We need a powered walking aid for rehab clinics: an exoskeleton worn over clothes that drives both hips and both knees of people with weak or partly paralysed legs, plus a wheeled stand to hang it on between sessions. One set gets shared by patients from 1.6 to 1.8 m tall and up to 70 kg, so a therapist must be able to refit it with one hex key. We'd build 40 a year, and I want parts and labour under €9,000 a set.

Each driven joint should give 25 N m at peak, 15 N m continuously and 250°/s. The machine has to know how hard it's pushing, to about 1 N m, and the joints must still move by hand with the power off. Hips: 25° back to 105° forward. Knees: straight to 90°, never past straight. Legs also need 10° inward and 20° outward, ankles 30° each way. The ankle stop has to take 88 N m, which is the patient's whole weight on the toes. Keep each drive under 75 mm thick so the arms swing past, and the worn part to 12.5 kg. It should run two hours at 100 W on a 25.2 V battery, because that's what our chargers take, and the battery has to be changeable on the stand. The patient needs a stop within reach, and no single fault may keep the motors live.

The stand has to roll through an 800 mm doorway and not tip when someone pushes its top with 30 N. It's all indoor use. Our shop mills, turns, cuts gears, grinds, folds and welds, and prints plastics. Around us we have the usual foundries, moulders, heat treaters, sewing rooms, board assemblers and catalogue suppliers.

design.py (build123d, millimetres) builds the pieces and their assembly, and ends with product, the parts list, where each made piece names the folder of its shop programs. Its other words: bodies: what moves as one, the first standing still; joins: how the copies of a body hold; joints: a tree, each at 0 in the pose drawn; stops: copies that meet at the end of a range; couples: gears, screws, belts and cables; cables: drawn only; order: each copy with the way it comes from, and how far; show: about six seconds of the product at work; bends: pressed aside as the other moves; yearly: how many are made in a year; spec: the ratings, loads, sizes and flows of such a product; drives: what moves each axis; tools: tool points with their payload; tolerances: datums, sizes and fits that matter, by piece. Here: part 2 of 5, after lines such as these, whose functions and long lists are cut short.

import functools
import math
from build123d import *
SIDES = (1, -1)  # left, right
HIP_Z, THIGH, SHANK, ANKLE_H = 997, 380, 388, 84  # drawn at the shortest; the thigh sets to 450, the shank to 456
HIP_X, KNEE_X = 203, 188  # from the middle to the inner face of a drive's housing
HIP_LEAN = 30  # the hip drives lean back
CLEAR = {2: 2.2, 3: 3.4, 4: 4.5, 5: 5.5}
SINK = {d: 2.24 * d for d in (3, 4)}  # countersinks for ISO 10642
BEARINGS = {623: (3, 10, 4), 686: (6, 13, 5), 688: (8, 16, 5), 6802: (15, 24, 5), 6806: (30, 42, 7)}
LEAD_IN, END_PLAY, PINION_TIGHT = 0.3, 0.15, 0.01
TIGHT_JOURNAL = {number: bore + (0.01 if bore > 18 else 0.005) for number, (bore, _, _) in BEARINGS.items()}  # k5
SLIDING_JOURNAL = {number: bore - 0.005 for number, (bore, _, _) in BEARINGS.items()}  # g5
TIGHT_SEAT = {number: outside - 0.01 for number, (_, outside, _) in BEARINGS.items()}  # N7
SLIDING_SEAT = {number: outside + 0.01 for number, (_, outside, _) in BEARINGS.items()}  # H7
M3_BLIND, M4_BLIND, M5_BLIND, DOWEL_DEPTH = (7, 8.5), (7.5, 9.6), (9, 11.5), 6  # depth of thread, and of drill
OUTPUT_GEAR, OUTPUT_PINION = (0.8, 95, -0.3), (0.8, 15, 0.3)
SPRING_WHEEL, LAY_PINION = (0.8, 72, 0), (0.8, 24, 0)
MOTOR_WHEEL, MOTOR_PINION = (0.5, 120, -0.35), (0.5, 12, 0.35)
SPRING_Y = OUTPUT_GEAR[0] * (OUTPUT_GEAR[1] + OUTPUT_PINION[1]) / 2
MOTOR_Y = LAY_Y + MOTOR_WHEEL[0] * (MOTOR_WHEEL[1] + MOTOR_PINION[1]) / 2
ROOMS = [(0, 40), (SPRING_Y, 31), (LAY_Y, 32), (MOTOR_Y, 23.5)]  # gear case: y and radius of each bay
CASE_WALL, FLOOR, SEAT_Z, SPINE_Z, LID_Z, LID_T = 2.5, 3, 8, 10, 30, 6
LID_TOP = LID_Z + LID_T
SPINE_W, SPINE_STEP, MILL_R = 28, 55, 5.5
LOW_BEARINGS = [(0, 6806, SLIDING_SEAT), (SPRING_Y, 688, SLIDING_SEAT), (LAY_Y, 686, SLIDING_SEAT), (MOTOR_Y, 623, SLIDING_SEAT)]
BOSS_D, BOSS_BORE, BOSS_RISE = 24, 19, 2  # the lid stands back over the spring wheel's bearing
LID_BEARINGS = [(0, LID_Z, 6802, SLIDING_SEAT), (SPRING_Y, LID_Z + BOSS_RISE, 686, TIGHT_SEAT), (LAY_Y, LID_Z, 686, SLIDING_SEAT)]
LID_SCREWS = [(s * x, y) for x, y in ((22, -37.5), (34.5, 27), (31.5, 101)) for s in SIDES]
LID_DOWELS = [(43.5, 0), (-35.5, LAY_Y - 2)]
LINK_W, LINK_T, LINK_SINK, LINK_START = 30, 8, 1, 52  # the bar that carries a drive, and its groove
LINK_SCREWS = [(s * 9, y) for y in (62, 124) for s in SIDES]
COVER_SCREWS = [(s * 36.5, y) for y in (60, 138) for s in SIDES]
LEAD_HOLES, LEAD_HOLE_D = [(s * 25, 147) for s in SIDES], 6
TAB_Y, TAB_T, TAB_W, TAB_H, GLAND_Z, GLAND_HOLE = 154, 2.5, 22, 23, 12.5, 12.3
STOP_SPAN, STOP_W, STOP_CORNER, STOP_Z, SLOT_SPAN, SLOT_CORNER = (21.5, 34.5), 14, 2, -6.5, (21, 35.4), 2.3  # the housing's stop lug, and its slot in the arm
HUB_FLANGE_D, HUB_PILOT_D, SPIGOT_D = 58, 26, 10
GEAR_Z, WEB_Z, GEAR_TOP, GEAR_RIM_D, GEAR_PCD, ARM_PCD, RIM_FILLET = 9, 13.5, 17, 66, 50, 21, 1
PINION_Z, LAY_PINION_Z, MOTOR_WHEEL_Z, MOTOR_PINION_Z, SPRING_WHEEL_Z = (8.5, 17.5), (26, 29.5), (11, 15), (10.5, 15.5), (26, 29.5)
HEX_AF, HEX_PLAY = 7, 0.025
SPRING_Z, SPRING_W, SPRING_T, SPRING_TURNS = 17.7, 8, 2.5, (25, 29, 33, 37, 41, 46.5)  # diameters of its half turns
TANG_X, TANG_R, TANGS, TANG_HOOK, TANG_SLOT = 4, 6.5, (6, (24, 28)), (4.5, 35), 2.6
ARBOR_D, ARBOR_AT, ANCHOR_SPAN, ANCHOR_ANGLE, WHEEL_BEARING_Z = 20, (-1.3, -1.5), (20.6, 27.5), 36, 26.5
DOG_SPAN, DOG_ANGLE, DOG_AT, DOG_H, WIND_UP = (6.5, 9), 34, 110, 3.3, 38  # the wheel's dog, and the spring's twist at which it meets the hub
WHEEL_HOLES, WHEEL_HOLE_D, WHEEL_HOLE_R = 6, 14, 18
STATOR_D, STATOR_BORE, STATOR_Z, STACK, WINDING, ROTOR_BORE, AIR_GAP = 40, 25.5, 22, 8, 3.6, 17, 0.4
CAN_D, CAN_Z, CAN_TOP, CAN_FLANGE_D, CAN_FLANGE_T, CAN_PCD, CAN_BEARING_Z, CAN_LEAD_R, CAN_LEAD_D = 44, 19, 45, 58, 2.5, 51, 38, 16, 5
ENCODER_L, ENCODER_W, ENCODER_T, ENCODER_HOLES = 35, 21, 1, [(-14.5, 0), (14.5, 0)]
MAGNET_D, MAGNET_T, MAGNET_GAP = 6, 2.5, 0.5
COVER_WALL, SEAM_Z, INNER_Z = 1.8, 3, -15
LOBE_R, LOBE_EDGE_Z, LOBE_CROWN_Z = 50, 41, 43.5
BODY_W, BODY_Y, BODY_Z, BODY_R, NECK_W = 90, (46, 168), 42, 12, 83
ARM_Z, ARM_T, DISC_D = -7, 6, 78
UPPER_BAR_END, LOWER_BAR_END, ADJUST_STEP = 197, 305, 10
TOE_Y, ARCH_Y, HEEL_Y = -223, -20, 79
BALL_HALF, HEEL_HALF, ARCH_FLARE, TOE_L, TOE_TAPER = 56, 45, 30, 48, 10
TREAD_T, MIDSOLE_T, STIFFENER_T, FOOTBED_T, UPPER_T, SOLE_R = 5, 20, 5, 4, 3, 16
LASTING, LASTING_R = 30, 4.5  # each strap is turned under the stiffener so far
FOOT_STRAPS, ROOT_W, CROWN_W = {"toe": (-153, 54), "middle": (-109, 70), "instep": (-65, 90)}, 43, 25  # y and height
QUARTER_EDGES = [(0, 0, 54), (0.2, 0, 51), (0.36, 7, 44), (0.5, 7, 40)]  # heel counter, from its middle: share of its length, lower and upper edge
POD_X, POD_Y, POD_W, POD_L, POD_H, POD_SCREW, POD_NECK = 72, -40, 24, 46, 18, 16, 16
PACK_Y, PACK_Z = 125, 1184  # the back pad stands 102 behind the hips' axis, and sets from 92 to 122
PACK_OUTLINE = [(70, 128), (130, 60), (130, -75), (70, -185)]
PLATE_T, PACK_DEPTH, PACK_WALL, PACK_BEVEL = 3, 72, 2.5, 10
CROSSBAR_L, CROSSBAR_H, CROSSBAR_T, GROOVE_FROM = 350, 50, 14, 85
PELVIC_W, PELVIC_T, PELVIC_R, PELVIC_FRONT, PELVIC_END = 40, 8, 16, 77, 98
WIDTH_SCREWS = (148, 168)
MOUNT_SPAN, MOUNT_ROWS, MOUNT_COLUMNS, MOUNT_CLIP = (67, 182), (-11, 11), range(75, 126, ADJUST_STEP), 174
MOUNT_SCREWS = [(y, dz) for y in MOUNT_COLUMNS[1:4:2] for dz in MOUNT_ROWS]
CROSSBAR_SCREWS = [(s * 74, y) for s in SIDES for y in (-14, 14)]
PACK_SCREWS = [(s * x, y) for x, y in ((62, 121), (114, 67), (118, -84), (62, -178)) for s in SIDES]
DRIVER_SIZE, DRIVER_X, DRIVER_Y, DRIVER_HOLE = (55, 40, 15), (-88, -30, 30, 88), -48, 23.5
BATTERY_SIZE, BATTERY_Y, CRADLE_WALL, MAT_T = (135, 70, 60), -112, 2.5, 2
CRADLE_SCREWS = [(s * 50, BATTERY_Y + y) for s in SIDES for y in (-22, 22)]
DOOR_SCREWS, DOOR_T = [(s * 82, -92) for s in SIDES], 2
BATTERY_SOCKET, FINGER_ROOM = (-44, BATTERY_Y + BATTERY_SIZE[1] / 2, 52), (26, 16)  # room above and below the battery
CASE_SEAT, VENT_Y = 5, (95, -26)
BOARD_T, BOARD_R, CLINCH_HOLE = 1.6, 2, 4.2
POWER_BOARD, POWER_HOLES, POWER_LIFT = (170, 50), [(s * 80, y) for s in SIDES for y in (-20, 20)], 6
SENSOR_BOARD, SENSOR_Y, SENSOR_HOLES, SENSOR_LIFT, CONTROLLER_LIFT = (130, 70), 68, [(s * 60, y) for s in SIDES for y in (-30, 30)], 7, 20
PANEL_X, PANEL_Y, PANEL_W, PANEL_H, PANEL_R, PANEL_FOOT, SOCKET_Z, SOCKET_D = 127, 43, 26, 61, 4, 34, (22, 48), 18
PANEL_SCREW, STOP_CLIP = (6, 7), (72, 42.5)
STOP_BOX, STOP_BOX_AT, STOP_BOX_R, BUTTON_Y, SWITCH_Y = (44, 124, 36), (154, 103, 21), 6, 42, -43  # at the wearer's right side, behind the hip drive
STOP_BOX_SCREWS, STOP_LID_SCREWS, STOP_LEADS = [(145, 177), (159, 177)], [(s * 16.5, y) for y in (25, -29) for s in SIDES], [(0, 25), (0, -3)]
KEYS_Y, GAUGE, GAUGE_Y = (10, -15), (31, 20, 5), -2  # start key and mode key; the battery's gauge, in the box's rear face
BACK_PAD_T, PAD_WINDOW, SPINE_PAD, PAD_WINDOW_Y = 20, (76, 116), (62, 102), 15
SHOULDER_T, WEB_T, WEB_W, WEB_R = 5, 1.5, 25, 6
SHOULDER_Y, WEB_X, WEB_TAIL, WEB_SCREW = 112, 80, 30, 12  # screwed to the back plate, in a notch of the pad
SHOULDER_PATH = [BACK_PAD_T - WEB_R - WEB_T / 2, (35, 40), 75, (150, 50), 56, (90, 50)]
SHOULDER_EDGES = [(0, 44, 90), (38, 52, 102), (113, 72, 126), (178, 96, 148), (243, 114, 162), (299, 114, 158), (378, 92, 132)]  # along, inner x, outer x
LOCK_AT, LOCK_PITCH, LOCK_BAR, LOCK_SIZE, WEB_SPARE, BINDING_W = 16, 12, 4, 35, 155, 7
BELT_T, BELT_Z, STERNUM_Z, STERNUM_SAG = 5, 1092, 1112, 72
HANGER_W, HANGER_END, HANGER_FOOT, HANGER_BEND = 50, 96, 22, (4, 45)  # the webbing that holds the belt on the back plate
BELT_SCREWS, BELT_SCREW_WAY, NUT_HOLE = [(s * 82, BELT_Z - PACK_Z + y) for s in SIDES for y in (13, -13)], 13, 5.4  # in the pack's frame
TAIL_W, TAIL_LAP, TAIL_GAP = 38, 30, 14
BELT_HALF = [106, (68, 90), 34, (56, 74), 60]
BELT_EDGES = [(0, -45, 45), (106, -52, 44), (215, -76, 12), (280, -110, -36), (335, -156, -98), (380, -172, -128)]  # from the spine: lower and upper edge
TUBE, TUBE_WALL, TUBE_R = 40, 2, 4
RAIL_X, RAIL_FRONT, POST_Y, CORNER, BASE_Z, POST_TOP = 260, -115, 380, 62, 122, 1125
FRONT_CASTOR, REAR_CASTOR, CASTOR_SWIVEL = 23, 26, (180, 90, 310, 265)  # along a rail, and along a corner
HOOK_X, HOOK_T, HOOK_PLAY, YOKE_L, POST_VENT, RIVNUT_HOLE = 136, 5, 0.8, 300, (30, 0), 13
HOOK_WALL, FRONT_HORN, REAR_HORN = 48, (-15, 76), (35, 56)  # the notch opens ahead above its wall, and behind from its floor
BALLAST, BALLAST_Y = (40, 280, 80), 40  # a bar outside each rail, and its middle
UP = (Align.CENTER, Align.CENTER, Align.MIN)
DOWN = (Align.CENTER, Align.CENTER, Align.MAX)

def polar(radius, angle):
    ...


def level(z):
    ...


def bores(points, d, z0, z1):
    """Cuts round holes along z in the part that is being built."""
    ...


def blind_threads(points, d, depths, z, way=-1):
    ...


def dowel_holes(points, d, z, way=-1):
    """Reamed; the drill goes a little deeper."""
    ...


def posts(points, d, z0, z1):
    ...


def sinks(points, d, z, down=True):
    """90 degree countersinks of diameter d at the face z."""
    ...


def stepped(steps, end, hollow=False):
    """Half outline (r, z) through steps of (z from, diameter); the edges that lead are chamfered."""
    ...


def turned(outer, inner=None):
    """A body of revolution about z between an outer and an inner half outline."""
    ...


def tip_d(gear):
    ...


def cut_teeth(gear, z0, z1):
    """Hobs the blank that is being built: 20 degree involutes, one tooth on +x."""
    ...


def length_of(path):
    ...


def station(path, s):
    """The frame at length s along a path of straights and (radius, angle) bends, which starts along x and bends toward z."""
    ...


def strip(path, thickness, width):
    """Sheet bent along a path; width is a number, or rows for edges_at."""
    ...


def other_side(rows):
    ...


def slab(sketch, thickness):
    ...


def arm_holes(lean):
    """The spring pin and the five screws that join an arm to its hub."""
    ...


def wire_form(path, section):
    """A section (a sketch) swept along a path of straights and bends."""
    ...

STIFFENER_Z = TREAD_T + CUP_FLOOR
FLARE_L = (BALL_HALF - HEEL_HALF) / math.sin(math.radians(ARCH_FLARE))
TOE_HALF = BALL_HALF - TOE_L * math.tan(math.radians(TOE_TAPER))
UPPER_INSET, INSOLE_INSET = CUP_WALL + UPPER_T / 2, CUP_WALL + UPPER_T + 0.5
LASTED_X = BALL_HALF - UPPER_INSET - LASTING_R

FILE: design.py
TURNED_UNDER = [LASTING, (LASTING_R, 90)]


def arch_path(strap):
    height, width = FOOT_STRAPS[strap][1] - STIFFENER_Z + UPPER_T / 2 - LASTING_R, 2 * (LASTED_X + LASTING_R)
    radius = min(height - 10, 44)
    half = [*TURNED_UNDER, height - radius, (radius, 90)]
    return [*half, width - 2 * radius, *half[::-1]]


def tab_path(strap):
    """The hook-faced half, from under the outer edge to the crown."""
    return arch_path(strap)[:5]


def flap_path(strap):
    """The loop-faced half, which is pulled tight over the tab."""
    *_, rise, (radius, _), crown = tab_path(strap)
    return [*TURNED_UNDER, rise + UPPER_T, (radius, 90), crown, (radius + UPPER_T, 50)]


def arch_edges(strap, end=ROOT_W):
    """The broad roots close up to the sandal's quarters."""
    path = arch_path(strap)
    run, root, crown = length_of(path), length_of(path[:3]), length_of(path[:4])
    rows = [(0, ROOT_W), (root, ROOT_W), (crown, CROWN_W), (run - crown, CROWN_W), (run - root, end), (run, end)]
    return [(s, -width / 2, width / 2) for s, width in rows]


def flap_edges(strap):
    return arch_edges(strap, CROWN_W + 2)


def make_toe_strap():
    return strip(arch_path("toe"), UPPER_T, arch_edges("toe"))


def make_middle_strap():
    return strip(flap_path("middle"), UPPER_T, flap_edges("middle"))


def make_middle_tab():
    return strip(tab_path("middle"), UPPER_T, arch_edges("middle"))


def make_instep_strap():
    return strip(flap_path("instep"), UPPER_T, flap_edges("instep"))


def make_instep_tab():
    return strip(tab_path("instep"), UPPER_T, arch_edges("instep"))


HEEL_R, TOE_R, TOE_CAP_H = HEEL_HALF - UPPER_INSET, SOLE_R - UPPER_INSET, 26
FLARE_SET, TAPER_SET, TOE_SET = (SOLE_R * math.tan(math.radians(angle / 2)) for angle in (ARCH_FLARE, TOE_TAPER, 90 - TOE_TAPER))
QUARTER = [(TOE_R, ARCH_FLARE), FLARE_L - 2 * FLARE_SET, (SOLE_R + UPPER_INSET, -ARCH_FLARE), HEEL_Y - HEEL_HALF - ARCH_Y - FLARE_SET]
HEEL_PATH = [*QUARTER, (HEEL_R, 180), *QUARTER[::-1]]
HEEL_EDGES = [(length_of(HEEL_PATH) * (0.5 + way * share), -top, -foot) for way, rows in ((-1, QUARTER_EDGES[:0:-1]), (1, QUARTER_EDGES)) for share, foot, top in rows]
TOE_SIDE = [TOE_L / math.cos(math.radians(TOE_TAPER)) - TAPER_SET - TOE_SET, (TOE_R, 90 - TOE_TAPER)]
TOE_PATH = [*TOE_SIDE, 2 * (TOE_HALF - TOE_SET), *TOE_SIDE[::-1]]


def make_heel_counter():
    """Its quarters run over the stirrup and the sensor box's ear, and close the sides up to the instep strap."""
    return strip(HEEL_PATH, UPPER_T, HEEL_EDGES)


def make_toe_cap():
    return strip(TOE_PATH, UPPER_T, TOE_CAP_H)


def make_sensor_box():
    screws = [(0, s * POD_SCREW) for s in SIDES]
    with BuildPart() as box:
        with BuildSketch():
            RectangleRounded(POD_W, POD_L, 5)
        extrude(amount=POD_H)
        fillet(box.edges().group_by(Axis.Z)[-1], 3)
        with BuildSketch():
            RectangleRounded(POD_W - 4, 2 * POD_SCREW - 8, 3)
        extrude(amount=POD_H - TAB_T, mode=Mode.SUBTRACT)
        with Locations((-POD_W / 2, 0)):  # way in for the sensors' tails
            Box(6, 16, 2, align=UP, mode=Mode.SUBTRACT)
        bores([(0, 0)], 8.4, 0, POD_H)  # M8 panel socket
        bores(screws, 2.3, 0, 10)
    return box.part


# ---- Pelvis
MOUNT_RISE = PACK_Z - HIP_Z
MOUNT_HOLES = [tuple(Vector(x, y).rotate(Axis.Z, -HIP_LEAN))[:2] for x, y in LINK_SCREWS]
MOUNT_TAPS = [(y, MOUNT_RISE + dz) for y in MOUNT_COLUMNS for dz in MOUNT_ROWS]
MOUNT_SMALL_TAPS = [*STOP_BOX_SCREWS, (MOUNT_CLIP, MOUNT_RISE)]
PELVIC_X = HIP_X + ARM_Z - PELVIC_T / 2
PELVIC_PATH = [PACK_Y + PELVIC_T / 2 - PELVIC_R - PELVIC_FRONT, (PELVIC_R, 90), PELVIC_X - PELVIC_R - PELVIC_END]
PELVIC_HOLES = [(y - PELVIC_FRONT, dz) for y, dz in MOUNT_SCREWS] + [(length_of(PELVIC_PATH) + PELVIC_END - WIDTH_SCREWS[1] + ADJUST_STEP * k, 0) for k in range(7)]


def hip_mount_outline():
    lean = math.radians(HIP_LEAN)
    on_edge = lambda side, z: (z * math.tan(lean) + side * LINK_W / 2 / math.cos(lean), z)
    foot = lambda side: tuple(Vector(side * LINK_W / 2, LINK_START).rotate(Axis.Z, -HIP_LEAN))[:2]
    low, high = MOUNT_RISE - PELVIC_W / 2, MOUNT_RISE + PELVIC_W / 2
    with BuildSketch() as outline:
        Polygon(foot(-1), foot(1), on_edge(1, low), (MOUNT_SPAN[1], low), (MOUNT_SPAN[1], high), (MOUNT_SPAN[0], high), (MOUNT_SPAN[0], low), on_edge(-1, low), align=None)
        fillet(outline.vertices(), 3)
    return outline.sketch


def make_hip_mount():
    with BuildPart() as mount:
        extrude(hip_mount_outline(), amount=LINK_T, dir=(0, 0, 1))
        bores(MOUNT_HOLES, CLEAR[5], 0, LINK_T)
        bores(MOUNT_TAPS, 5, 0, LINK_T)
        bores(MOUNT_SMALL_TAPS, 4, 0, LINK_T)
    return mount.part


def make_pelvic_arm():
    with BuildPart() as arm:
        add(strip(PELVIC_PATH, PELVIC_T, PELVIC_W))
        with Locations(*[station(PELVIC_PATH, s) * Pos(0, y) for s, y in PELVIC_HOLES]):
            Cylinder(CLEAR[5] / 2, PELVIC_T + 1, mode=Mode.SUBTRACT)
    return arm.part


WIDTH_TAPS = [(s * x, 0) for s in SIDES for x in WIDTH_SCREWS]


def make_crossbar():
    with BuildPart() as bar:
        with BuildSketch():
            RectangleRounded(CROSSBAR_L, CROSSBAR_H, 2)
            RectangleRounded(130, 30, 8, mode=Mode.SUBTRACT)
        extrude(amount=CROSSBAR_T)
        with BuildSketch():  # grooves in which the pelvic arms are set to the wearer's width
            with Locations(*[(s * (GROOVE_FROM + 60), 0) for s in SIDES]):
                RectangleRounded(120, PELVIC_W + 0.5, MILL_R)
        extrude(amount=PELVIC_T, mode=Mode.SUBTRACT)
        bores(WIDTH_TAPS + CROSSBAR_SCREWS, 5, 0, CROSSBAR_T)
        blind_threads(POWER_HOLES, 3, M3_BLIND, CROSSBAR_T)
    return bar.part


# ---- Pack
def pack_outline(inset=0):
    with BuildSketch() as outline:
        Polygon(*PACK_OUTLINE[::-1], *[(-x, y) for x, y in PACK_OUTLINE], align=None)
        fillet(outline.vertices(), 24)
        if inset:
            offset(amount=-inset)
    return outline.sketch


DRIVER_SCREWS = [(x + s * DRIVER_HOLE, DRIVER_Y) for x in DRIVER_X for s in SIDES]
PANEL_PATH = [PANEL_FOOT, (PANEL_R + PLATE_T / 2, 90), PANEL_H - PANEL_R - PLATE_T]
PANEL_START = PANEL_X - PLATE_T - PANEL_R - PANEL_FOOT
PANEL_HOLES = [(station(PANEL_PATH, length_of(PANEL_PATH) - PANEL_H + z), SOCKET_D + 0.25) for z in SOCKET_Z] + [(Pos(PANEL_SCREW[0], s * PANEL_SCREW[1]), CLEAR[4]) for s in SIDES]
PANEL_SCREWS = [(side * (PANEL_START + PANEL_SCREW[0]), PANEL_Y + s * PANEL_SCREW[1]) for side in SIDES for s in SIDES]
WEB_SCREWS = [(s * WEB_X, SHOULDER_Y + SHOULDER_T + WEB_T / 2 - WEB_R - WEB_TAIL + WEB_SCREW) for s in SIDES]
SENSOR_POSTS = [(x, SENSOR_Y + y) for x, y in SENSOR_HOLES]
CLINCH_SEATS = [(SENSOR_POSTS, CLINCH_HOLE), (WEB_SCREWS + BELT_SCREWS, NUT_HOLE)]


def back_plate_outline():
    with BuildSketch() as outline:
        add(pack_outline())
        with Locations((0, BATTERY_Y)):  # lightening
            RectangleRounded(80, 56, 10, mode=Mode.SUBTRACT)
        with Locations((0, 92)):
            RectangleRounded(90, 40, 10, mode=Mode.SUBTRACT)
        with Locations(*CROSSBAR_SCREWS):
            Circle(CLEAR[5] / 2, mode=Mode.SUBTRACT)
    return outline.sketch


def make_back_plate():
    with BuildPart() as plate:
        extrude(back_plate_outline(), amount=PLATE_T, dir=(0, 0, 1))
        bores(DRIVER_SCREWS + CRADLE_SCREWS + PACK_SCREWS, 3, 0, PLATE_T)
        bores([*PANEL_SCREWS, STOP_CLIP], 4, 0, PLATE_T)
        for points, d in CLINCH_SEATS:
            bores(points, d, 0, PLATE_T)
    return plate.part


def make_socket_panel():
    """Holds two loom sockets on the back plate, so that the pack is wired open and its case lifts off free of all leads."""
    with BuildPart() as panel:
        add(strip(PANEL_PATH, PLATE_T, PANEL_W))
        for place, d in PANEL_HOLES:
            with Locations(place):
                Cylinder(d / 2, PLATE_T + 1, mode=Mode.SUBTRACT)
    return panel.part


def pack_socket_places():
    """Seats of the four loom sockets: left hip, right hip, left knee, right knee."""
    return [Location((-s * PANEL_X, PANEL_Y, z), (0, -s * 90, 0)) for z in SOCKET_Z for s in SIDES]


def make_pack_case():
    back = PACK_DEPTH - PACK_WALL
    with BuildPart() as case:
        extrude(pack_outline(), amount=PACK_DEPTH, dir=(0, 0, 1))
        chamfer(case.edges().group_by(Axis.Z)[-1], PACK_BEVEL)
        with BuildPart(mode=Mode.SUBTRACT) as room:
            extrude(pack_outline(PACK_WALL), amount=back, dir=(0, 0, 1))
            chamfer(room.edges().group_by(Axis.Z)[-1], PACK_BEVEL - 1.5)
            bores(PACK_SCREWS, 12, 0, back)
            bores(DOOR_SCREWS, 10, back - 6, back)
        bores(PACK_SCREWS, 7, CASE_SEAT, PACK_DEPTH)  # it is unscrewed from behind, with the harness in place
        bores(PACK_SCREWS, 3.6, 0, CASE_SEAT)
        bores(DOOR_SCREWS, 4.1, PACK_DEPTH - 7, PACK_DEPTH)  # threaded bushes are bonded in
        with BuildSketch(Plane.YZ):  # open to the rim, for the crossbar, the stop box's lead and the sockets
            with Locations((-CROSSBAR_H / 2 - 0.5, 0)):
                Rectangle(CROSSBAR_H / 2 + PANEL_Y, CROSSBAR_T + 0.5, align=Align.MIN)
            SlotCenterPoint((PANEL_Y, 0), (PANEL_Y, SOCKET_Z[1]), SOCKET_D + 5)
        extrude(amount=CROSSBAR_L / 2, both=True, mode=Mode.SUBTRACT)
        with BuildSketch(level(back)):
            with Locations((0, BATTERY_Y + FINGER_ROOM[0] / 2)):
                RectangleRounded(BATTERY_SIZE[0] + 3, BATTERY_SIZE[1] + 3 + FINGER_ROOM[0], 6)
            with Locations((0, BATTERY_Y - BATTERY_SIZE[1] / 2)):
                RectangleRounded(44, 2 * FINGER_ROOM[1], 10)
            with Locations(*[(0, y) for y in VENT_Y]):
                with GridLocations(9, 0, 11, 1):
                    SlotOverall(28, 3, rotation=90)  # vents
        extrude(amount=PACK_WALL, mode=Mode.SUBTRACT)
    return case.part


STOP_BOX_HOLES, FLANGE_Z, FLANGE_T = [(STOP_BOX_AT[0] - x, y - STOP_BOX_AT[1]) for x, y in STOP_BOX_SCREWS], LINK_SINK - STOP_BOX_AT[2], 4
GAUGE_SEAT = Plane((GAUGE[2] - STOP_BOX[0] / 2, GAUGE_Y, -STOP_BOX[2] / 2), x_dir=(0, 1, 0), z_dir=(-1, 0, 0))


def make_stop_box():
    """The hand falls on it, while the drive's cover stands further out and keeps chairs and door frames off the button."""
    width, height, depth = STOP_BOX
    with BuildPart() as box:
        with BuildSketch():
            RectangleRounded(width, height, STOP_BOX_R)
        extrude(amount=-depth)
        fillet(box.edges().group_by(Axis.Z)[-1], 2)
        with BuildSketch(level(FLANGE_Z)):  # flange on the hip mount
            with Locations(*[(x, y + 7) for x, y in STOP_BOX_HOLES]):
                RectangleRounded(18, 26, 2, align=(Align.CENTER, Align.MAX))
        extrude(amount=FLANGE_T)
        with BuildSketch(level(-PACK_WALL)):
            RectangleRounded(width - 2 * PACK_WALL, height - 2 * PACK_WALL, STOP_BOX_R - PACK_WALL)
            with Locations(*STOP_LID_SCREWS):
                Circle(4, mode=Mode.SUBTRACT)
        extrude(amount=-depth, mode=Mode.SUBTRACT)
        with BuildSketch(GAUGE_SEAT.offset(-2)):  # the wall is thicker behind the gauge
            RectangleRounded(GAUGE[0] + 5, GAUGE[1] + 5, 2)
        extrude(amount=GAUGE[2])
        with BuildSketch(GAUGE_SEAT):
            Rectangle(GAUGE[0] + 0.6, GAUGE[1] + 0.6)
        extrude(amount=GAUGE[2], mode=Mode.SUBTRACT)
        with Locations(GAUGE_SEAT):
            Cylinder(LEAD_HOLE_D / 2, 6, mode=Mode.SUBTRACT)
        bores([(0, y) for y in KEYS_Y], 16.3, -PACK_WALL, 0)  # 16 mm keys
        bores([(0, BUTTON_Y)], 16.3, -PACK_WALL, 0)  # 16 mm stop button
        bores([(0, SWITCH_Y)], 23.1, -PACK_WALL, 0)  # 23 mm rocker switch
        bores(STOP_LID_SCREWS, 2.3, -depth, 12 - depth)
        bores(STOP_BOX_HOLES, CLEAR[4], FLANGE_Z, 0)
    return box.part


def make_stop_box_lid():
    with BuildSketch() as outline:
        RectangleRounded(*STOP_BOX[:2], STOP_BOX_R)
        with Locations(*STOP_LID_SCREWS):
            Circle(CLEAR[3] / 2, mode=Mode.SUBTRACT)
        with Locations(*STOP_LEADS):
            Circle(LEAD_HOLE_D / 2, mode=Mode.SUBTRACT)
    return slab(outline.sketch, PLATE_T)


def make_battery_cradle():
    with BuildPart() as cradle:
        with BuildSketch():
            with Locations((0, BATTERY_Y)):
                RectangleRounded(BATTERY_SIZE[0] + 0.8 + 2 * CRADLE_WALL, BATTERY_SIZE[1] + 0.8 + 2 * CRADLE_WALL, 7)
        extrude(amount=36)
        with BuildSketch(level(3)):
            with Locations((0, BATTERY_Y)):
                RectangleRounded(BATTERY_SIZE[0] + 0.8, BATTERY_SIZE[1] + 0.8, 7 - CRADLE_WALL)
        extrude(amount=36, mode=Mode.SUBTRACT)
        chamfer(cradle.faces().sort_by(Axis.Z)[-1].inner_wires()[0].edges(), 1)
        bores(CRADLE_SCREWS, 3.6, 0, 3)
        sinks(CRADLE_SCREWS, SINK[3], 3)
    return cradle.part


def make_battery_mat():
    with BuildSketch() as outline:
        RectangleRounded(*BATTERY_SIZE[:2], 6)
    return slab(outline.sketch, MAT_T)


def make_battery_door():
    with BuildSketch() as outline:
        half = [(30, -170), (74, -153), (94, -112), (94, -72), (76, -44)]
        Polygon(*half, *[(-x, y) for x, y in half[::-1]], align=None)
        fillet(outline.vertices(), 6)
        with Locations(*DOOR_SCREWS):
            Circle(3.6 / 2, mode=Mode.SUBTRACT)
    return slab(outline.sketch, DOOR_T)


def make_battery_cushion():
    with BuildSketch() as outline:
        RectangleRounded(110, 50, 6)
    return slab(outline.sketch, 10)


# ---- Harness. Pads are foam that comes faced with mesh.
HANGER_SLOPE = (BACK_PAD_T - 2 * station([HANGER_BEND], math.inf).position.Z) / math.sin(math.radians(HANGER_BEND[1]))
HANGER_LEG = [HANGER_FOOT, HANGER_BEND, HANGER_SLOPE, (HANGER_BEND[0], -HANGER_BEND[1])]
HANGER_CROWN = HANGER_END - station(HANGER_LEG, math.inf).position.X
HANGER_PATH = [*HANGER_LEG, 2 * HANGER_CROWN, *HANGER_LEG[::-1]]
HANGER_HOLES = [((x - math.copysign(HANGER_END, x)) % length_of(HANGER_PATH), PACK_Z + y - BELT_Z) for x, y in BELT_SCREWS]


def make_belt_hanger():
    """Sewn to the belt's back."""
    with BuildPart() as hanger:
        add(strip(HANGER_PATH, WEB_T, HANGER_W))
        with Locations(*[station(HANGER_PATH, s) * Pos(0, y) for s, y in HANGER_HOLES]):
            Cylinder(CLEAR[4] / 2, WEB_T + 1, mode=Mode.SUBTRACT)
    return hanger.part


def make_back_pad():
    with BuildSketch() as outline:
        add(pack_outline())
        with Locations((0, PAD_WINDOW_Y)):
            RectangleRounded(*PAD_WINDOW, 12, mode=Mode.SUBTRACT)
        with Locations(*[(s * (SHOULDER_EDGES[0][1] + 29), SHOULDER_Y) for s in SIDES]):  # the shoulder straps lie here
            Rectangle(60, 30, align=(Align.CENTER, Align.MIN), mode=Mode.SUBTRACT)
        with Locations(*[(x, y - WEB_SCREW - 1) for x, y in WEB_SCREWS]):
            Rectangle(WEB_W + 3, 2 * WEB_TAIL, align=(Align.CENTER, Align.MIN), mode=Mode.SUBTRACT)
        with Locations(*[(s * (HANGER_CROWN + HANGER_END + 1) / 2, BELT_Z - PACK_Z) for s in SIDES]):  # for the belt's hanger
            RectangleRounded(HANGER_END + 1 - HANGER_CROWN, HANGER_W + 3, 3, mode=Mode.SUBTRACT)
    return slab(outline.sketch, BACK_PAD_T)


def make_spine_pad():
    with BuildSketch() as outline:
        RectangleRounded(*SPINE_PAD, 12)
    return slab(outline.sketch, BACK_PAD_T)


def make_shoulder_pad_left():
    return strip(SHOULDER_PATH, SHOULDER_T, other_side(SHOULDER_EDGES))


def make_shoulder_pad_right():
    return strip(SHOULDER_PATH, SHOULDER_T, SHOULDER_EDGES)


WEB_LIFT = (SHOULDER_T + WEB_T) / 2
ON_PAD = [(step[0] + WEB_LIFT, step[1]) if isinstance(step, tuple) else step for step in SHOULDER_PATH]
ON_PAD_EDGES = [(s * length_of(ON_PAD) / length_of(SHOULDER_PATH), a, b) for s, a, b in SHOULDER_EDGES]
WEB_ROOT, PAD_SLOPE, HITCH_R = [WEB_TAIL, (WEB_R, 90)], SHOULDER_PATH[1][1], (LOCK_BAR + WEB_T) / 2
HITCH = [(HITCH_R, -235), WEB_T, (HITCH_R, 55)]  # round a bar of the ladder lock, and back onto itself

# The anchor strap runs from the back plate through the ladder lock; its spare end lies over the pack, and sets the shoulder loop from 670 to 930.
TO_LOCK = [*WEB_ROOT, *ON_PAD[:2], LOCK_AT]
ONTO_PACK = station([*TO_LOCK[2:], *HITCH, (20, -PAD_SLOPE)], math.inf).position
ANCHOR_RISE = (ONTO_PACK.Z + PACK_OUTLINE[0][1] - SHOULDER_Y - SHOULDER_T) / math.sin(math.radians(PAD_SLOPE))
ANCHOR_RUN = ONTO_PACK.X - polar(ANCHOR_RISE, PAD_SLOPE)[0] + WEB_R + WEB_T + PLATE_T + PACK_DEPTH - PACK_BEVEL
ANCHOR_PATH = [*TO_LOCK, *HITCH, ANCHOR_RISE, (20, -PAD_SLOPE), ANCHOR_RUN, (PACK_BEVEL + 1, -90), WEB_SPARE]

# The shoulder webbing is sewn round the lock's other bar and along the pad; it hangs in a slack loop, and rises to the back of the belt.
WEB_EYE, WEB_FROM = [20, *HITCH[::-1]], length_of(ON_PAD[:2]) + LOCK_AT + LOCK_PITCH
WEB_DOWN = [4, (30, -40), 46, (30, 80)]
WEB_UP = [station(ON_PAD + WEB_DOWN, math.inf).position.X - SHOULDER_PATH[0] - BELT_T - 1.5 * WEB_T - 30, (30, 90), 150]
WEB_PATH = [*WEB_EYE, ON_PAD[2] - LOCK_AT - LOCK_PITCH, *ON_PAD[3:], *WEB_DOWN, *WEB_UP]
WEB_MIDDLES = [(0, WEB_X), (length_of(WEB_EYE), WEB_X), *[(length_of(WEB_EYE) + s - WEB_FROM, (a + b) / 2) for s, a, b in ON_PAD_EDGES[2:]],
               *[(length_of(WEB_PATH) - rest, x) for rest, x in ((250, 116), (170, 126), (90, 96), (0, 56))]]
WEB_EDGES = [(s, x - WEB_W / 2, x + WEB_W / 2) for s, x in WEB_MIDDLES]
BINDING_EDGES = [(s, inner, inner + BINDING_W) for s, inner, _ in ON_PAD_EDGES]


def make_anchor_strap():
    with BuildPart() as strap:
        add(strip(ANCHOR_PATH, WEB_T, WEB_W))
        bores([(WEB_SCREW, 0)], CLEAR[4], -WEB_T, WEB_T)
    return strap.part


def make_shoulder_webbing_left():
    return strip(WEB_PATH, WEB_T, other_side(WEB_EDGES))


def make_shoulder_webbing_right():
    return strip(WEB_PATH, WEB_T, WEB_EDGES)


def make_pad_binding_left():
    return strip(ON_PAD, WEB_T, other_side(BINDING_EDGES))


def make_pad_binding_right():
    return strip(ON_PAD, WEB_T, BINDING_EDGES)


def make_sternum_strap():
    """Half of the slack chest strap, from the buckle up to a shoulder strap."""
    with BuildSketch() as outline:
        with BuildLine() as middle:
            TangentArc((18, 0), (138, STERNUM_SAG), tangent=(1, 0))
        trace(middle.edges(), line_width=WEB_W - 5)
    return slab(outline.sketch, WEB_T)


BUCKLE_BAR_X, BUCKLE_WRAP = 31.3, 6.15  # the belt buckle's middle bars, and the webbing's radius round them
TAIL_START = station(BELT_HALF, length_of(BELT_HALF) - TAIL_LAP) * Pos(0, sum(BELT_EDGES[-1][1:]) / 2, -(BELT_T + WEB_T) / 2)
TAIL_BEND = (20, 90 - BELT_HALF[3][1])

TAIL_FRONT = (TAIL_START * station([TAIL_LAP + TAIL_GAP, TAIL_BEND], math.inf)).position
TAIL_RUN, TAIL_LIFT = TAIL_FRONT.X - BUCKLE_BAR_X, BUCKLE_WRAP - WEB_T - HITCH_R
TAIL_PATH = [TAIL_LAP + TAIL_GAP, TAIL_BEND, TAIL_RUN, (BUCKLE_WRAP, -270), WEB_T, (HITCH_R, 90), TAIL_RUN - BUCKLE_WRAP - HITCH_R, (TAIL_BEND[0] + TAIL_LIFT, -TAIL_BEND[1]),
             TAIL_GAP + BELT_HALF[4], (BELT_HALF[3][0] + (BELT_T + WEB_T) / 2 + TAIL_LIFT, -60)]


def make_belt_tail():
    """Sewn to an end of the belt and threaded through the buckle; the two set the girth from 840 to 1180."""
    return strip(TAIL_PATH, WEB_T, TAIL_W)


BELT_PATH = BELT_HALF[:0:-1] + [2 * BELT_HALF[0]] + BELT_HALF[1:]
BELT_ROWS = [(length_of(BELT_HALF) + way * s, low, high) for way, rows in ((-1, BELT_EDGES[:0:-1]), (1, BELT_EDGES)) for s, low, high in rows]


BELT_HOLES = [(length_of(BELT_HALF) + x, PACK_Z + y - BELT_Z) for x, y in BELT_SCREWS]


def make_waist_belt():
    with BuildPart() as belt:
        add(strip(BELT_PATH, BELT_T, BELT_ROWS))
        with Locations(*[station(BELT_PATH, s) * Pos(0, y) for s, y in BELT_HOLES]):
            Cylinder(BELT_SCREW_WAY / 2, BELT_T + 1, mode=Mode.SUBTRACT)  # way for the hanger's screws
    return belt.part


# ---- Stand
def stand_tube(length, start=0, end=0):
    """Square tube along x from 0 to length; start and end are mitres in degrees."""
    slant = lambda angle, y: y * math.tan(math.radians(angle))
    with BuildPart() as tube:
        with BuildSketch(Plane.YZ.offset(-TUBE)):
            RectangleRounded(TUBE, TUBE, TUBE_R)
            RectangleRounded(TUBE - 2 * TUBE_WALL, TUBE - 2 * TUBE_WALL, TUBE_R - TUBE_WALL, mode=Mode.SUBTRACT)
        extrude(amount=length + 2 * TUBE)
        with BuildSketch():
            Polygon((slant(start, -TUBE), -TUBE), (length + slant(end, -TUBE), -TUBE), (length + slant(end, TUBE), TUBE), (slant(start, TUBE), TUBE), align=None)
        extrude(amount=TUBE, both=True, mode=Mode.INTERSECT)
    return tube.part


MITRE = 22.5
RAIL_L, CORNER_L, CROSS_L, POST_L = POST_Y - CORNER - RAIL_FRONT, CORNER * math.sqrt(2), 2 * (RAIL_X - CORNER), POST_TOP - BASE_Z - TUBE / 2
RAIL_HOLES, CORNER_HOLES = [(FRONT_CASTOR, 0)], [(REAR_CASTOR, 0), (CORNER_L - REAR_CASTOR, 0)]


def stand_rail(side):
    with BuildPart() as rail:
        add(stand_tube(RAIL_L, 0, -side * MITRE))
        bores(RAIL_HOLES, RIVNUT_HOLE, -TUBE / 2, 0)  # for an M10 rivet nut
    return rail.part


def make_stand_rail_left():
    return stand_rail(1)


def make_stand_rail_right():
    return stand_rail(-1)


def make_stand_corner():
    with BuildPart() as corner:
        add(stand_tube(CORNER_L, MITRE, -MITRE))
        bores(CORNER_HOLES, RIVNUT_HOLE, -TUBE / 2, 0)  # the outer one takes an M10 rivet nut, the inner one drains the frame
    return corner.part


def make_stand_cross_tube():
    return stand_tube(CROSS_L, MITRE, -MITRE)


def make_stand_post():
    with BuildPart() as post:
        add(stand_tube(POST_L))
        bores([POST_VENT], 4, 0, TUBE)  # vent for welding
    return post.part


def make_stand_yoke():
    return stand_tube(YOKE_L)


def make_stand_hook():
    """Drawn from the crossbar's lower front edge, x back and y up."""
    reach, low = POST_Y - TUBE / 2 - PACK_Y, POST_TOP + TUBE_R - PACK_Z + CROSSBAR_H / 2
    with BuildSketch() as outline:
        front, rear = Vector(FRONT_HORN), Vector(REAR_HORN)
        Polygon((-16, low), (reach, low), (reach, low + TUBE - 2 * TUBE_R), (50, 8), rear + (8, 0), rear, (CROSSBAR_T + HOOK_PLAY, 0), (0, 0), (0, HOOK_WALL), front, front - (8, 0), align=None)
        fillet([v for v in outline.vertices() if v.X < -10 or 25 < v.X < 60], 3)
    return slab(outline.sketch, HOOK_T)


def make_stand_ballast():
    """Two of 7 kg bring the empty stand's centre of mass midway between the castors: it tips at 35 N."""
    with BuildPart() as ballast:
        Box(*BALLAST, align=UP)
        chamfer(ballast.edges(), 2)
    return ballast.part


# ---- Inside the drive
def gear_case_outline(more=0):
    """The outside of the gear case's wall with its bosses; more widens it round the motor."""
    with BuildSketch() as outline:
        for y, radius in ROOMS:
            with Locations((0, y)):
                Circle(radius + CASE_WALL + more * (y == MOTOR_Y))
        with Locations(*LID_SCREWS, *LID_DOWELS):
            Circle(4)
        offset(amount=MILL_R)
        offset(amount=-MILL_R)
    return outline.sketch


def make_drive_housing():
    with BuildPart() as housing:
        with BuildSketch() as floor:
            Circle(LOBE_R - COVER_WALL - 0.3)
            with Locations((0, 42)):
                Rectangle(NECK_W - 2 * COVER_WALL - 0.6, 44)
            with Locations((0, sum(BODY_Y) / 2)):
                RectangleRounded(BODY_W - 2 * COVER_WALL - 1, BODY_Y[1] - BODY_Y[0] - 2 * COVER_WALL - 1, BODY_R - 2)
            offset(amount=MILL_R)
            offset(amount=-MILL_R)
        extrude(amount=FLOOR)
        extrude(gear_case_outline(), amount=LID_Z, dir=(0, 0, 1))
        for y, radius in ROOMS:
            bores([(0, y)], 2 * radius, SPINE_Z, LID_Z)
        with BuildSketch(level(FLOOR)) as well:  # leaves a spine for the bearings
            for y, radius in ROOMS[:3]:
                with Locations((0, y)):
                    Circle(radius)
            Circle(BEARINGS[6806][1] / 2 + 3.5, mode=Mode.SUBTRACT)
            Rectangle(SPINE_W, 2 * MOTOR_Y, align=(Align.CENTER, Align.MIN), mode=Mode.SUBTRACT)
            fillet([v for v in well.vertices() if abs(abs(v.X) - SPINE_W / 2) < 0.01], MILL_R)
        extrude(amount=SPINE_Z - FLOOR, mode=Mode.SUBTRACT)
        with BuildSketch(level(SEAT_Z)):
            Circle(30)
            Rectangle(SPINE_W + 10, SPINE_STEP, align=(Align.CENTER, Align.MIN))
        extrude(amount=SPINE_Z - SEAT_Z, mode=Mode.SUBTRACT)
        with Locations((0, TAB_Y + TAB_T / 2, 0)):  # tab for the M12 cable gland
            Box(TAB_W, TAB_T, TAB_H, align=UP)
        with Locations(Location((0, TAB_Y, GLAND_Z), (90, 0, 0))):
            Cylinder(GLAND_HOLE / 2, 8, mode=Mode.SUBTRACT)
        with BuildSketch():  # groove that locates the link bar
            with Locations((0, LINK_START - 2)):
                RectangleRounded(LINK_W + 0.3, 140, MILL_R, align=(Align.CENTER, Align.MIN))
        extrude(amount=LINK_SINK, mode=Mode.SUBTRACT)
        for y, number, fit in LOW_BEARINGS:
            outside, width = fit[number], BEARINGS[number][2]
            bores([(0, y)], outside, SEAT_Z - width, SPINE_Z)
            bores([(0, y)], shoulder_d(number), SEAT_Z - width - 1, SPINE_Z)
            sinks([(0, y)], outside + 2 * LEAD_IN, SEAT_Z if y < SPINE_STEP else SPINE_Z)
        with BuildSketch():  # stop lug
            with Locations((0, sum(STOP_SPAN) / 2)):
                RectangleRounded(STOP_W, STOP_SPAN[1] - STOP_SPAN[0], STOP_CORNER)
        extrude(amount=STOP_Z)
        bores(LINK_SCREWS, 5, 0, SPINE_Z)
        bores(COVER_SCREWS, CLEAR[3], 0, FLOOR)
        bores(LEAD_HOLES, LEAD_HOLE_D, 0, FLOOR)
        blind_threads(LID_SCREWS, 3, M3_BLIND, LID_Z)
        dowel_holes(LID_DOWELS, 3, LID_Z)
    return housing.part


def shoulder_d(number):
    """A shoulder of this bore touches only the outer ring."""
    bore, outside, _ = BEARINGS[number]
    return outside - round((outside - bore) * 0.28)


CAN_SCREWS = [polar(CAN_PCD / 2, 45 + 90 * k) for k in range(4)]
CAN_TAPS = [(x, MOTOR_Y + y) for x, y in CAN_SCREWS]
DOWEL_LINE = (Vector(LID_DOWELS[1]) - Vector(LID_DOWELS[0])).normalized()
DOWEL_SLOT = [tuple(Vector(LID_DOWELS[1]) + DOWEL_LINE * s * 0.5)[:2] for s in SIDES]  # the second dowel only clocks the lid


def make_drive_lid():
    with BuildPart() as lid:
        extrude(level(LID_Z) * gear_case_outline(3.5), amount=LID_T, dir=(0, 0, 1))
        with BuildSketch(level(LID_Z)):  # lightening
            with BuildLine(mode=Mode.PRIVATE) as arc:
                CenterArc((0, 0), 28, 165, 210)
            SlotArc(arc.edges()[0], 18)
            with Locations((-18.5, 55), (18.5, 55)):
                SlotOverall(60, 13, rotation=90)
        extrude(amount=LID_T - 2, mode=Mode.SUBTRACT)
        posts([(0, SPRING_Y)], BOSS_D, LID_TOP, LID_TOP + BOSS_RISE)
        bores([(0, SPRING_Y)], BOSS_BORE, LID_Z, LID_Z + BOSS_RISE)
        for y, z, number, fit in LID_BEARINGS:
            bores([(0, y)], fit[number], z, z + BEARINGS[number][2] + END_PLAY)
            bores([(0, y)], shoulder_d(number), z, z + LID_T)
            sinks([(0, y)], fit[number] + 2 * LEAD_IN, z, down=False)
        bores([(0, MOTOR_Y)], CAN_D, LID_Z, LID_TOP)
        bores(CAN_TAPS + LID_DOWELS[:1], 3, LID_Z, LID_TOP)
        with BuildSketch(level(LID_Z)):
            SlotCenterPoint(LID_DOWELS[1], DOWEL_SLOT[0], 3)
        extrude(amount=LID_T, mode=Mode.SUBTRACT)
        bores(ENCODER_HOLES, 2, LID_Z, LID_TOP)
        bores(LID_SCREWS, CLEAR[3], LID_Z, LID_TOP)
        sinks(LID_SCREWS, SINK[3], LID_TOP)
    return lid.part


HUB_TOP = LID_TOP - MAGNET_GAP
HUB_FACE = ARM_Z + ARM_T
HUB = stepped([(HUB_FACE - 4, SPIGOT_D - 0.04), (HUB_FACE, TIGHT_JOURNAL[6806]), (SEAT_Z, 33), (GEAR_Z, HUB_FLANGE_D), (WEB_Z, HUB_PILOT_D - 0.03), (GEAR_TOP, 17.5), (LID_Z, TIGHT_JOURNAL[6802])], HUB_TOP)
GEAR_SCREWS = [polar(GEAR_PCD / 2, 60 * k) for k in range(6)]
GEAR_DOWELS = [polar(GEAR_PCD / 2, 90 * s) for s in SIDES]
HUB_DOWEL, HUB_TAPS = arm_holes(90)  # hub and gear are fitted turned by 90 degrees
MAGNET_SEAT = MAGNET_D + 0.1


def make_output_hub():
    with BuildPart() as hub:
        add(turned(HUB))
        bores([(0, 0)], MAGNET_SEAT, HUB_TOP - MAGNET_T, HUB_TOP)
        bores(GEAR_SCREWS + GEAR_DOWELS, 4, GEAR_Z, WEB_Z)
        blind_threads(HUB_TAPS, 4, M4_BLIND, HUB_FACE, 1)
        dowel_holes(HUB_DOWEL, 4, HUB_FACE, 1)
    return hub.part


def gear_blank(gear, z0, z1):
    return [(tip_d(gear) / 2, z0), (tip_d(gear) / 2, z1)]


OUTPUT_GEAR_BORE = stepped([(GEAR_Z, GEAR_RIM_D), (WEB_Z, HUB_PILOT_D)], GEAR_TOP, hollow=True)


def make_output_gear():
    with BuildPart() as gear:
        add(turned(gear_blank(OUTPUT_GEAR, GEAR_Z, GEAR_TOP), OUTPUT_GEAR_BORE))
        fillet(gear.edges().filter_by(GeomType.CIRCLE).filter_by_position(Axis.Z, WEB_Z - 0.1, WEB_Z + 0.1).sort_by(SortBy.RADIUS)[-1], RIM_FILLET)
        bores(GEAR_SCREWS, CLEAR[4], WEB_Z, GEAR_TOP)
        sinks(GEAR_SCREWS, SINK[4], GEAR_TOP)
        bores(GEAR_DOWELS, 4, WEB_Z, GEAR_TOP)
        cut_teeth(OUTPUT_GEAR, GEAR_Z, GEAR_TOP)
    return gear.part


LAY_END = LID_Z + BEARINGS[686][2]
PINION_END = LAY_END + BOSS_RISE
PINION_SHAFT = stepped([(FLOOR, TIGHT_JOURNAL[688]), (SEAT_Z, 10), (PINION_Z[0], tip_d(OUTPUT_PINION)), (PINION_Z[1], 8), (WHEEL_BEARING_Z, SLIDING_JOURNAL[686])], PINION_END)
LAY_SHAFT = stepped([(FLOOR, TIGHT_JOURNAL[686]), (SEAT_Z, 8), (MOTOR_WHEEL_Z[1], 12), (LAY_PINION_Z[0], tip_d(LAY_PINION)), (LAY_PINION_Z[1], 8), (LID_Z, TIGHT_JOURNAL[686])], LAY_END)
PINION_HEX, LAY_HEX = (PINION_Z[1], WHEEL_BEARING_Z), (SEAT_Z, MOTOR_WHEEL_Z[1])


def geared_shaft(profile, gear, teeth, hexagon):
    with BuildPart() as shaft:
        add(turned(profile))
        with BuildSketch(level(hexagon[0])):
            Circle(4.5)
            RegularPolygon(HEX_AF / 2 - HEX_PLAY, 6, major_radius=False, mode=Mode.SUBTRACT)
        extrude(amount=hexagon[1] - hexagon[0], mode=Mode.SUBTRACT)
        cut_teeth(gear, *teeth)
    return shaft.part


def make_pinion_shaft():
    return geared_shaft(PINION_SHAFT, OUTPUT_PINION, PINION_Z, PINION_HEX)


def make_lay_shaft():
    return geared_shaft(LAY_SHAFT, LAY_PINION, LAY_PINION_Z, LAY_HEX)


# 342 mm of 2.5 x 8 wire work: 6.4 N m/rad, or 255 at the joint. It twists 25 degrees at rated torque and 35 at peak; up to the dog its coils stay clear of the hub and of each other.
# With curvature and side force it swings by +-420 MPa at rated torque (as drawn wire it endures 435, peened 560), and bears 595 MPa at peak and 650 at the dog.
INNER_TANG, OUTER_TANG = [1, TANG_HOOK, TANGS[0]], [TANGS[1], TANG_HOOK, 1]
SPRING_PATH = [*INNER_TANG, (TANG_R, 90), *[(d / 2, 180) for d in SPRING_TURNS], *OUTER_TANG]
SPRING_START = Location((TANG_X, -TANG_R, SPRING_Z + SPRING_W / 2), (-90, 0, 0)) * station(INNER_TANG, length_of(INNER_TANG)).inverse()
ARBOR_Z = (PINION_Z[1], SPRING_Z + SPRING_W)
WHEEL_TOP, WHEEL_SEAT = WHEEL_BEARING_Z + BEARINGS[686][2], TIGHT_SEAT[686]
DRUM = [(ANCHOR_SPAN[1], SPRING_Z), (ANCHOR_SPAN[1], SPRING_WHEEL_Z[0]), *gear_blank(SPRING_WHEEL, *SPRING_WHEEL_Z), (9, SPRING_WHEEL_Z[1]), (9, WHEEL_TOP)]
DOG_Z = SPRING_WHEEL_Z[0] - DOG_H
DOG_FLOOR = DOG_Z - 0.5
DRUM_INSIDE = [(ANCHOR_SPAN[0], SPRING_Z), (ANCHOR_SPAN[0], SPRING_WHEEL_Z[0]), *stepped([(SPRING_WHEEL_Z[0], shoulder_d(686)), (WHEEL_BEARING_Z, WHEEL_SEAT)], WHEEL_TOP, hollow=True)]


def on_spring(s, ahead=0):
    """The point of the wire's middle at length s, or so far along its tangent there."""
    return tuple((SPRING_START * station(SPRING_PATH, s) * Pos(ahead, 0, 0)).position)[:2]


def tang_way(first, last, before, after):
    """The wire's middle line over the steps from first to last, run on straight at both ends."""
    ends = [length_of(SPRING_PATH[:k]) for k in range(len(SPRING_PATH) + 1)]
    steps = list(zip(SPRING_PATH, ends, ends[1:]))[first:last]
    with BuildLine() as line:
        Line(on_spring(steps[0][1], -before), on_spring(steps[0][1]))
        for step, a, b in steps:
            if isinstance(step, tuple):
                ThreePointArc(on_spring(a), on_spring((a + b) / 2), on_spring(b))
            else:
                Line(on_spring(a), on_spring(b))
        Line(on_spring(b), on_spring(b, after))
    return line.wire()


ARBOR_WAY, ANCHOR_WAY = (0, len(INNER_TANG) + 1, 0.2, 1), (-len(OUTER_TANG), None, 2, 3)
DRUM_HOLES, DRUM_HOLE_D = [polar(17, ANCHOR_ANGLE / 2 + 60 * k) for k in range(1, 6)], 11


def sector(span, middle, angle):
    with BuildSketch() as outline:
        Circle(span[1])
        Circle(span[0], mode=Mode.SUBTRACT)
        Polygon((0, 0), *[polar(2 * span[1], middle + k * angle / 2) for k in (-1, 0, 1)], align=None, mode=Mode.INTERSECT)
    return outline.sketch


def dog_room():
    """Its flanks stop the wheel's dog just past peak torque, and carry the joint on if the spring should break: 540 N and 120 MPa at peak torque."""
    with BuildSketch() as room:
        add(sector((DOG_SPAN[0] - 1.1, ARBOR_D / 2 + 2), DOG_AT, DOG_ANGLE + 2 * WIND_UP))
        fillet(room.vertices(), 1)
    return room.sketch


def make_spiral_spring():
    with BuildSketch() as section:
        Rectangle(SPRING_W, SPRING_T)
    return wire_form(SPRING_PATH, section.sketch)


def make_spring_hub():
    """It stands off centre, so that the jaw outside the hooked tang is strong."""
    with BuildPart() as hub:
        with BuildSketch(level(ARBOR_Z[0])):
            with Locations(ARBOR_AT):
                Circle(ARBOR_D / 2)
            RegularPolygon(HEX_AF / 2, 6, major_radius=False, mode=Mode.SUBTRACT)
            SlotArc(tang_way(*ARBOR_WAY), TANG_SLOT, mode=Mode.SUBTRACT)
        extrude(amount=ARBOR_Z[1] - ARBOR_Z[0])
        extrude(level(DOG_FLOOR) * dog_room(), amount=2 * DOG_H, dir=(0, 0, 1), mode=Mode.SUBTRACT)
    return hub.part


def make_spring_wheel():
    with BuildPart() as wheel:
        add(turned(DRUM, DRUM_INSIDE))
        with BuildSketch(level(SPRING_Z)):  # of the turned rim only the tang's anchor is left, so that the coils have room
            Circle(ANCHOR_SPAN[1] + 1)
            Polygon((0, 0), (40, 0), polar(40, ANCHOR_ANGLE), align=None, mode=Mode.SUBTRACT)
            SlotArc(tang_way(*ANCHOR_WAY), TANG_SLOT)
        extrude(amount=SPRING_WHEEL_Z[0] - SPRING_Z, mode=Mode.SUBTRACT)
        extrude(level(DOG_Z) * sector(DOG_SPAN, DOG_AT, DOG_ANGLE), amount=DOG_H, dir=(0, 0, 1))
        bores(DRUM_HOLES, DRUM_HOLE_D, SPRING_Z, WHEEL_TOP)
        cut_teeth(SPRING_WHEEL, *SPRING_WHEEL_Z)
    return wheel.part


MOTOR_WHEEL_HOLES = [polar(WHEEL_HOLE_R, 360 * k / WHEEL_HOLES) for k in range(WHEEL_HOLES)]


def make_motor_wheel():
    with BuildPart() as wheel:
        with BuildSketch(level(MOTOR_WHEEL_Z[0])):
            Circle(tip_d(MOTOR_WHEEL) / 2)
            RegularPolygon(HEX_AF / 2, 6, major_radius=False, mode=Mode.SUBTRACT)
        extrude(amount=MOTOR_WHEEL_Z[1] - MOTOR_WHEEL_Z[0])
        bores(MOTOR_WHEEL_HOLES, WHEEL_HOLE_D, *MOTOR_WHEEL_Z)
        cut_teeth(MOTOR_WHEEL, *MOTOR_WHEEL_Z)
    return wheel.part


MOTOR_PINION_BLANK = [(2.15, SEAT_Z), (2.5, SEAT_Z + 0.5), (2.5, MOTOR_PINION_Z[0]), *gear_blank(MOTOR_PINION, *MOTOR_PINION_Z)]
ROTOR_Z, ROTOR_TOP, ROTOR_END = STATOR_Z - 2, STATOR_Z + STACK + 2, CAN_TOP - MAGNET_GAP
PINION_BORE = 3.1  # it passes clear over the nose journal
PINION_SEAT = PINION_BORE + PINION_TIGHT  # holds 2.5 N m, with 450 MPa round the pinion's bore
ROTOR_SHAFT = stepped([(SEAT_Z - BEARINGS[623][2], TIGHT_JOURNAL[623]), (SEAT_Z + 0.5, PINION_SEAT), (MOTOR_PINION_Z[1], 8), (ROTOR_Z - 1.5, 19.5),
                       (ROTOR_Z, ROTOR_BORE - 0.04), (ROTOR_TOP, 10), (CAN_BEARING_Z, TIGHT_JOURNAL[688])], ROTOR_END)
CAN = stepped([(CAN_Z, CAN_D - 0.04), (LID_TOP, CAN_FLANGE_D), (LID_TOP + CAN_FLANGE_T, CAN_D - 2)], CAN_TOP)
CAN_INSIDE = stepped([(CAN_Z, STATOR_D + 0.06), (STATOR_Z + STACK, STATOR_D - 1.6), (CAN_BEARING_Z - 1.5, SLIDING_SEAT[688]), (CAN_BEARING_Z + BEARINGS[688][2] + END_PLAY, shoulder_d(688))], CAN_TOP, hollow=True)


def make_motor_pinion():
    with BuildPart() as pinion:
        add(turned(MOTOR_PINION_BLANK))
        bores([(0, 0)], PINION_BORE, 0, LID_Z)
        sinks([(0, 0)], PINION_BORE + 2 * LEAD_IN, MOTOR_PINION_Z[1])
        cut_teeth(MOTOR_PINION, *MOTOR_PINION_Z)
    return pinion.part


def make_rotor_shaft():
    with BuildPart() as shaft:
        add(turned(ROTOR_SHAFT))
        bores([(0, 0)], MAGNET_SEAT, ROTOR_END - MAGNET_T, ROTOR_END)
    return shaft.part


def make_motor_can():
    with BuildPart() as can:
        add(turned(CAN, CAN_INSIDE))
        bores(CAN_SCREWS, CLEAR[3], LID_TOP, CAN_TOP)
        bores(ENCODER_HOLES, 2, LID_TOP, CAN_TOP)
        bores([(0, CAN_LEAD_R)], CAN_LEAD_D, LID_TOP, CAN_TOP)  # for the motor's leads
    return can.part


# ---- Circuit boards
def bare_board(length, width, holes, hole, thickness):
    with BuildSketch() as outline:
        RectangleRounded(length, width, BOARD_R)
        with Locations(*holes):
            Circle(hole / 2, mode=Mode.SUBTRACT)
    return slab(outline.sketch, thickness)


def make_encoder_board():
    return bare_board(ENCODER_L, ENCODER_W, ENCODER_HOLES, 2.2, ENCODER_T)


def make_power_board():
    return bare_board(*POWER_BOARD, POWER_HOLES, 3.2, BOARD_T)


def make_sensor_board():
    return bare_board(*SENSOR_BOARD, SENSOR_HOLES, 3.2, BOARD_T)


# ---- Bought parts
@functools.cache
def make_screw(standard, d, length):
    """ISO 7380 button, ISO 10642 countersunk or ISO 4762 cap screw; the shank points to -z."""
    with BuildPart() as screw:
        Cylinder(d / 2, length, align=DOWN)
        chamfer(screw.edges().sort_by(Axis.Z)[0], 0.12 * d)
        top = {7380: 0.55 * d, 4762: d}.get(standard, 0)
        if standard == 7380:
            Cylinder(0.95 * d, top, align=UP)
            fillet(screw.edges().sort_by(Axis.Z)[-1], 0.46 * d)
        elif standard == 4762:
            Cylinder(0.95 * d, top, align=UP)
        elif standard == 10642:
            Cone(d / 2, 1.12 * d, 0.62 * d, align=DOWN)
        with BuildSketch(level(top)):
            RegularPolygon(0.31 * d, 6, major_radius=False)
        extrude(amount=-0.36 * d, mode=Mode.SUBTRACT)
    return screw.part


@functools.cache
def make_dowel(d, length):
    return turned(stepped([(0, d)], length))


@functools.cache
def make_ring(bore, outside, thickness):
    return turned([(outside / 2, 0), (outside / 2, thickness)], [(bore / 2, 0), (bore / 2, thickness)])


def make_block(length, width, height):
    with BuildPart() as block:
        Box(length, width, height, align=UP)
    return block.part


def make_spring_pin(d, length):
    """ISO 8752, as fitted; its slot lies in the line of the load."""
    with BuildPart() as pin:
        add(make_dowel(d, length))
        bores([(0, 0)], 0.6 * d, 0, length)
        Box(d, d / 8, length, align=(Align.MIN, Align.CENTER, Align.MIN), mode=Mode.SUBTRACT)
    return pin.part


def make_disc_springs(height):
    """A stack of DIN 2093 discs, 16 x 8.2, as fitted."""
    return turned([(8, 0), (8, height - 0.1)], [(4.1, 0.1), (4.1, height)])


def make_insert():
    return turned([(2, -4), (2, 0)], [(1.5, -4), (1.5, 0)])


def make_inner_ring(number):
    bore, outside, width = BEARINGS[number]
    return make_ring(bore, bore + 0.32 * (outside - bore), width)


def make_outer_ring(number):
    """With its seals, which stand 0.3 back."""
    bore, outside, width = BEARINGS[number]
    seal, race = bore / 2 + 0.16 * (outside - bore) + 0.02, outside / 2 - 0.16 * (outside - bore)
    return turned([(outside / 2, 0), (outside / 2, width)], [(race, 0), (race, 0.3), (seal, 0.3), (seal, width - 0.3), (race, width - 0.3), (race, width)])


def make_motor_stator():
    with BuildPart() as stator:
        add(make_ring(STATOR_BORE, STATOR_D, STACK))
        with BuildSketch(level(-WINDING)):  # twelve coils
            with PolarLocations(16, 12):
                RectangleRounded(4.2, 6.4, 1.8)
        extrude(amount=STACK + 2 * WINDING)
        with BuildSketch(level(STACK + WINDING)):  # Hall board
            Circle(18.2)
            Circle(STATOR_BORE / 2 + 0.4, mode=Mode.SUBTRACT)
            Rectangle(STATOR_D, STATOR_D, align=(Align.CENTER, Align.MIN), mode=Mode.SUBTRACT)
        extrude(amount=1.2)
    return stator.part


def make_motor_rotor():
    with BuildPart() as rotor:
        with BuildSketch():
            Circle(STATOR_BORE / 2 - AIR_GAP)
            Circle(ROTOR_BORE / 2, mode=Mode.SUBTRACT)
            with PolarLocations(STATOR_BORE / 2, 14):  # between the magnets
                Rectangle(4, 0.5, mode=Mode.SUBTRACT)
        extrude(amount=ROTOR_TOP - ROTOR_Z)
    return rotor.part


PANEL_NUT_T = 2.8
GLAND_SPAN, LOOM_SPAN, FOOT_SPAN = (-8, 22), (-28, 45), (-7, 35)  # from the panel's face: the inner end, and where the cable leaves
MOTOR_PLUG, LEAD_PLUG, XT60 = (24.5, 13, 8.5), (9.5, 5.5, 3.5), (15.5, 16, 8)


def make_foot_socket():
    """Keyed M8 x 1 socket of IEC 61076-2-104; its flange seats on z = 0."""
    with BuildPart() as socket:
        posts([(0, 0)], 8, FOOT_SPAN[0], 9)
        with BuildSketch():
            RegularPolygon(5, 6, major_radius=False)
        extrude(amount=2)
        bores([(0, 0)], 5, 4, 9)
        with Locations((0, 2.5, 4)):
            Box(1.2, 1.6, 4, align=UP)
    return socket.part


def make_foot_plug():
    """As screwed onto its socket."""
    return turned([(5.2, 4), (5.2, 12), (4.5, 12.5), (4.5, 24), (3.2, 26), (2.7, FOOT_SPAN[1])], [(4, 4), (4, 9), (0, 9), (0, FOOT_SPAN[1])])


def make_loom_socket():
    """Push-pull socket of size 3B, with an M18 x 1 body."""
    return turned([(SOCKET_D / 2, LOOM_SPAN[0]), (SOCKET_D / 2, 0), (11, 0), (11, 2)], [(0, LOOM_SPAN[0]), (0, -13), (7.5, -13), (7.5, 2)])


def make_loom_plug():
    return turned([(7.2, -13), (7.5, -12.7), (7.5, 2.2), (9, 2.2), (9, 31), (8.2, 32), (8.2, 42), (5, LOOM_SPAN[1])])
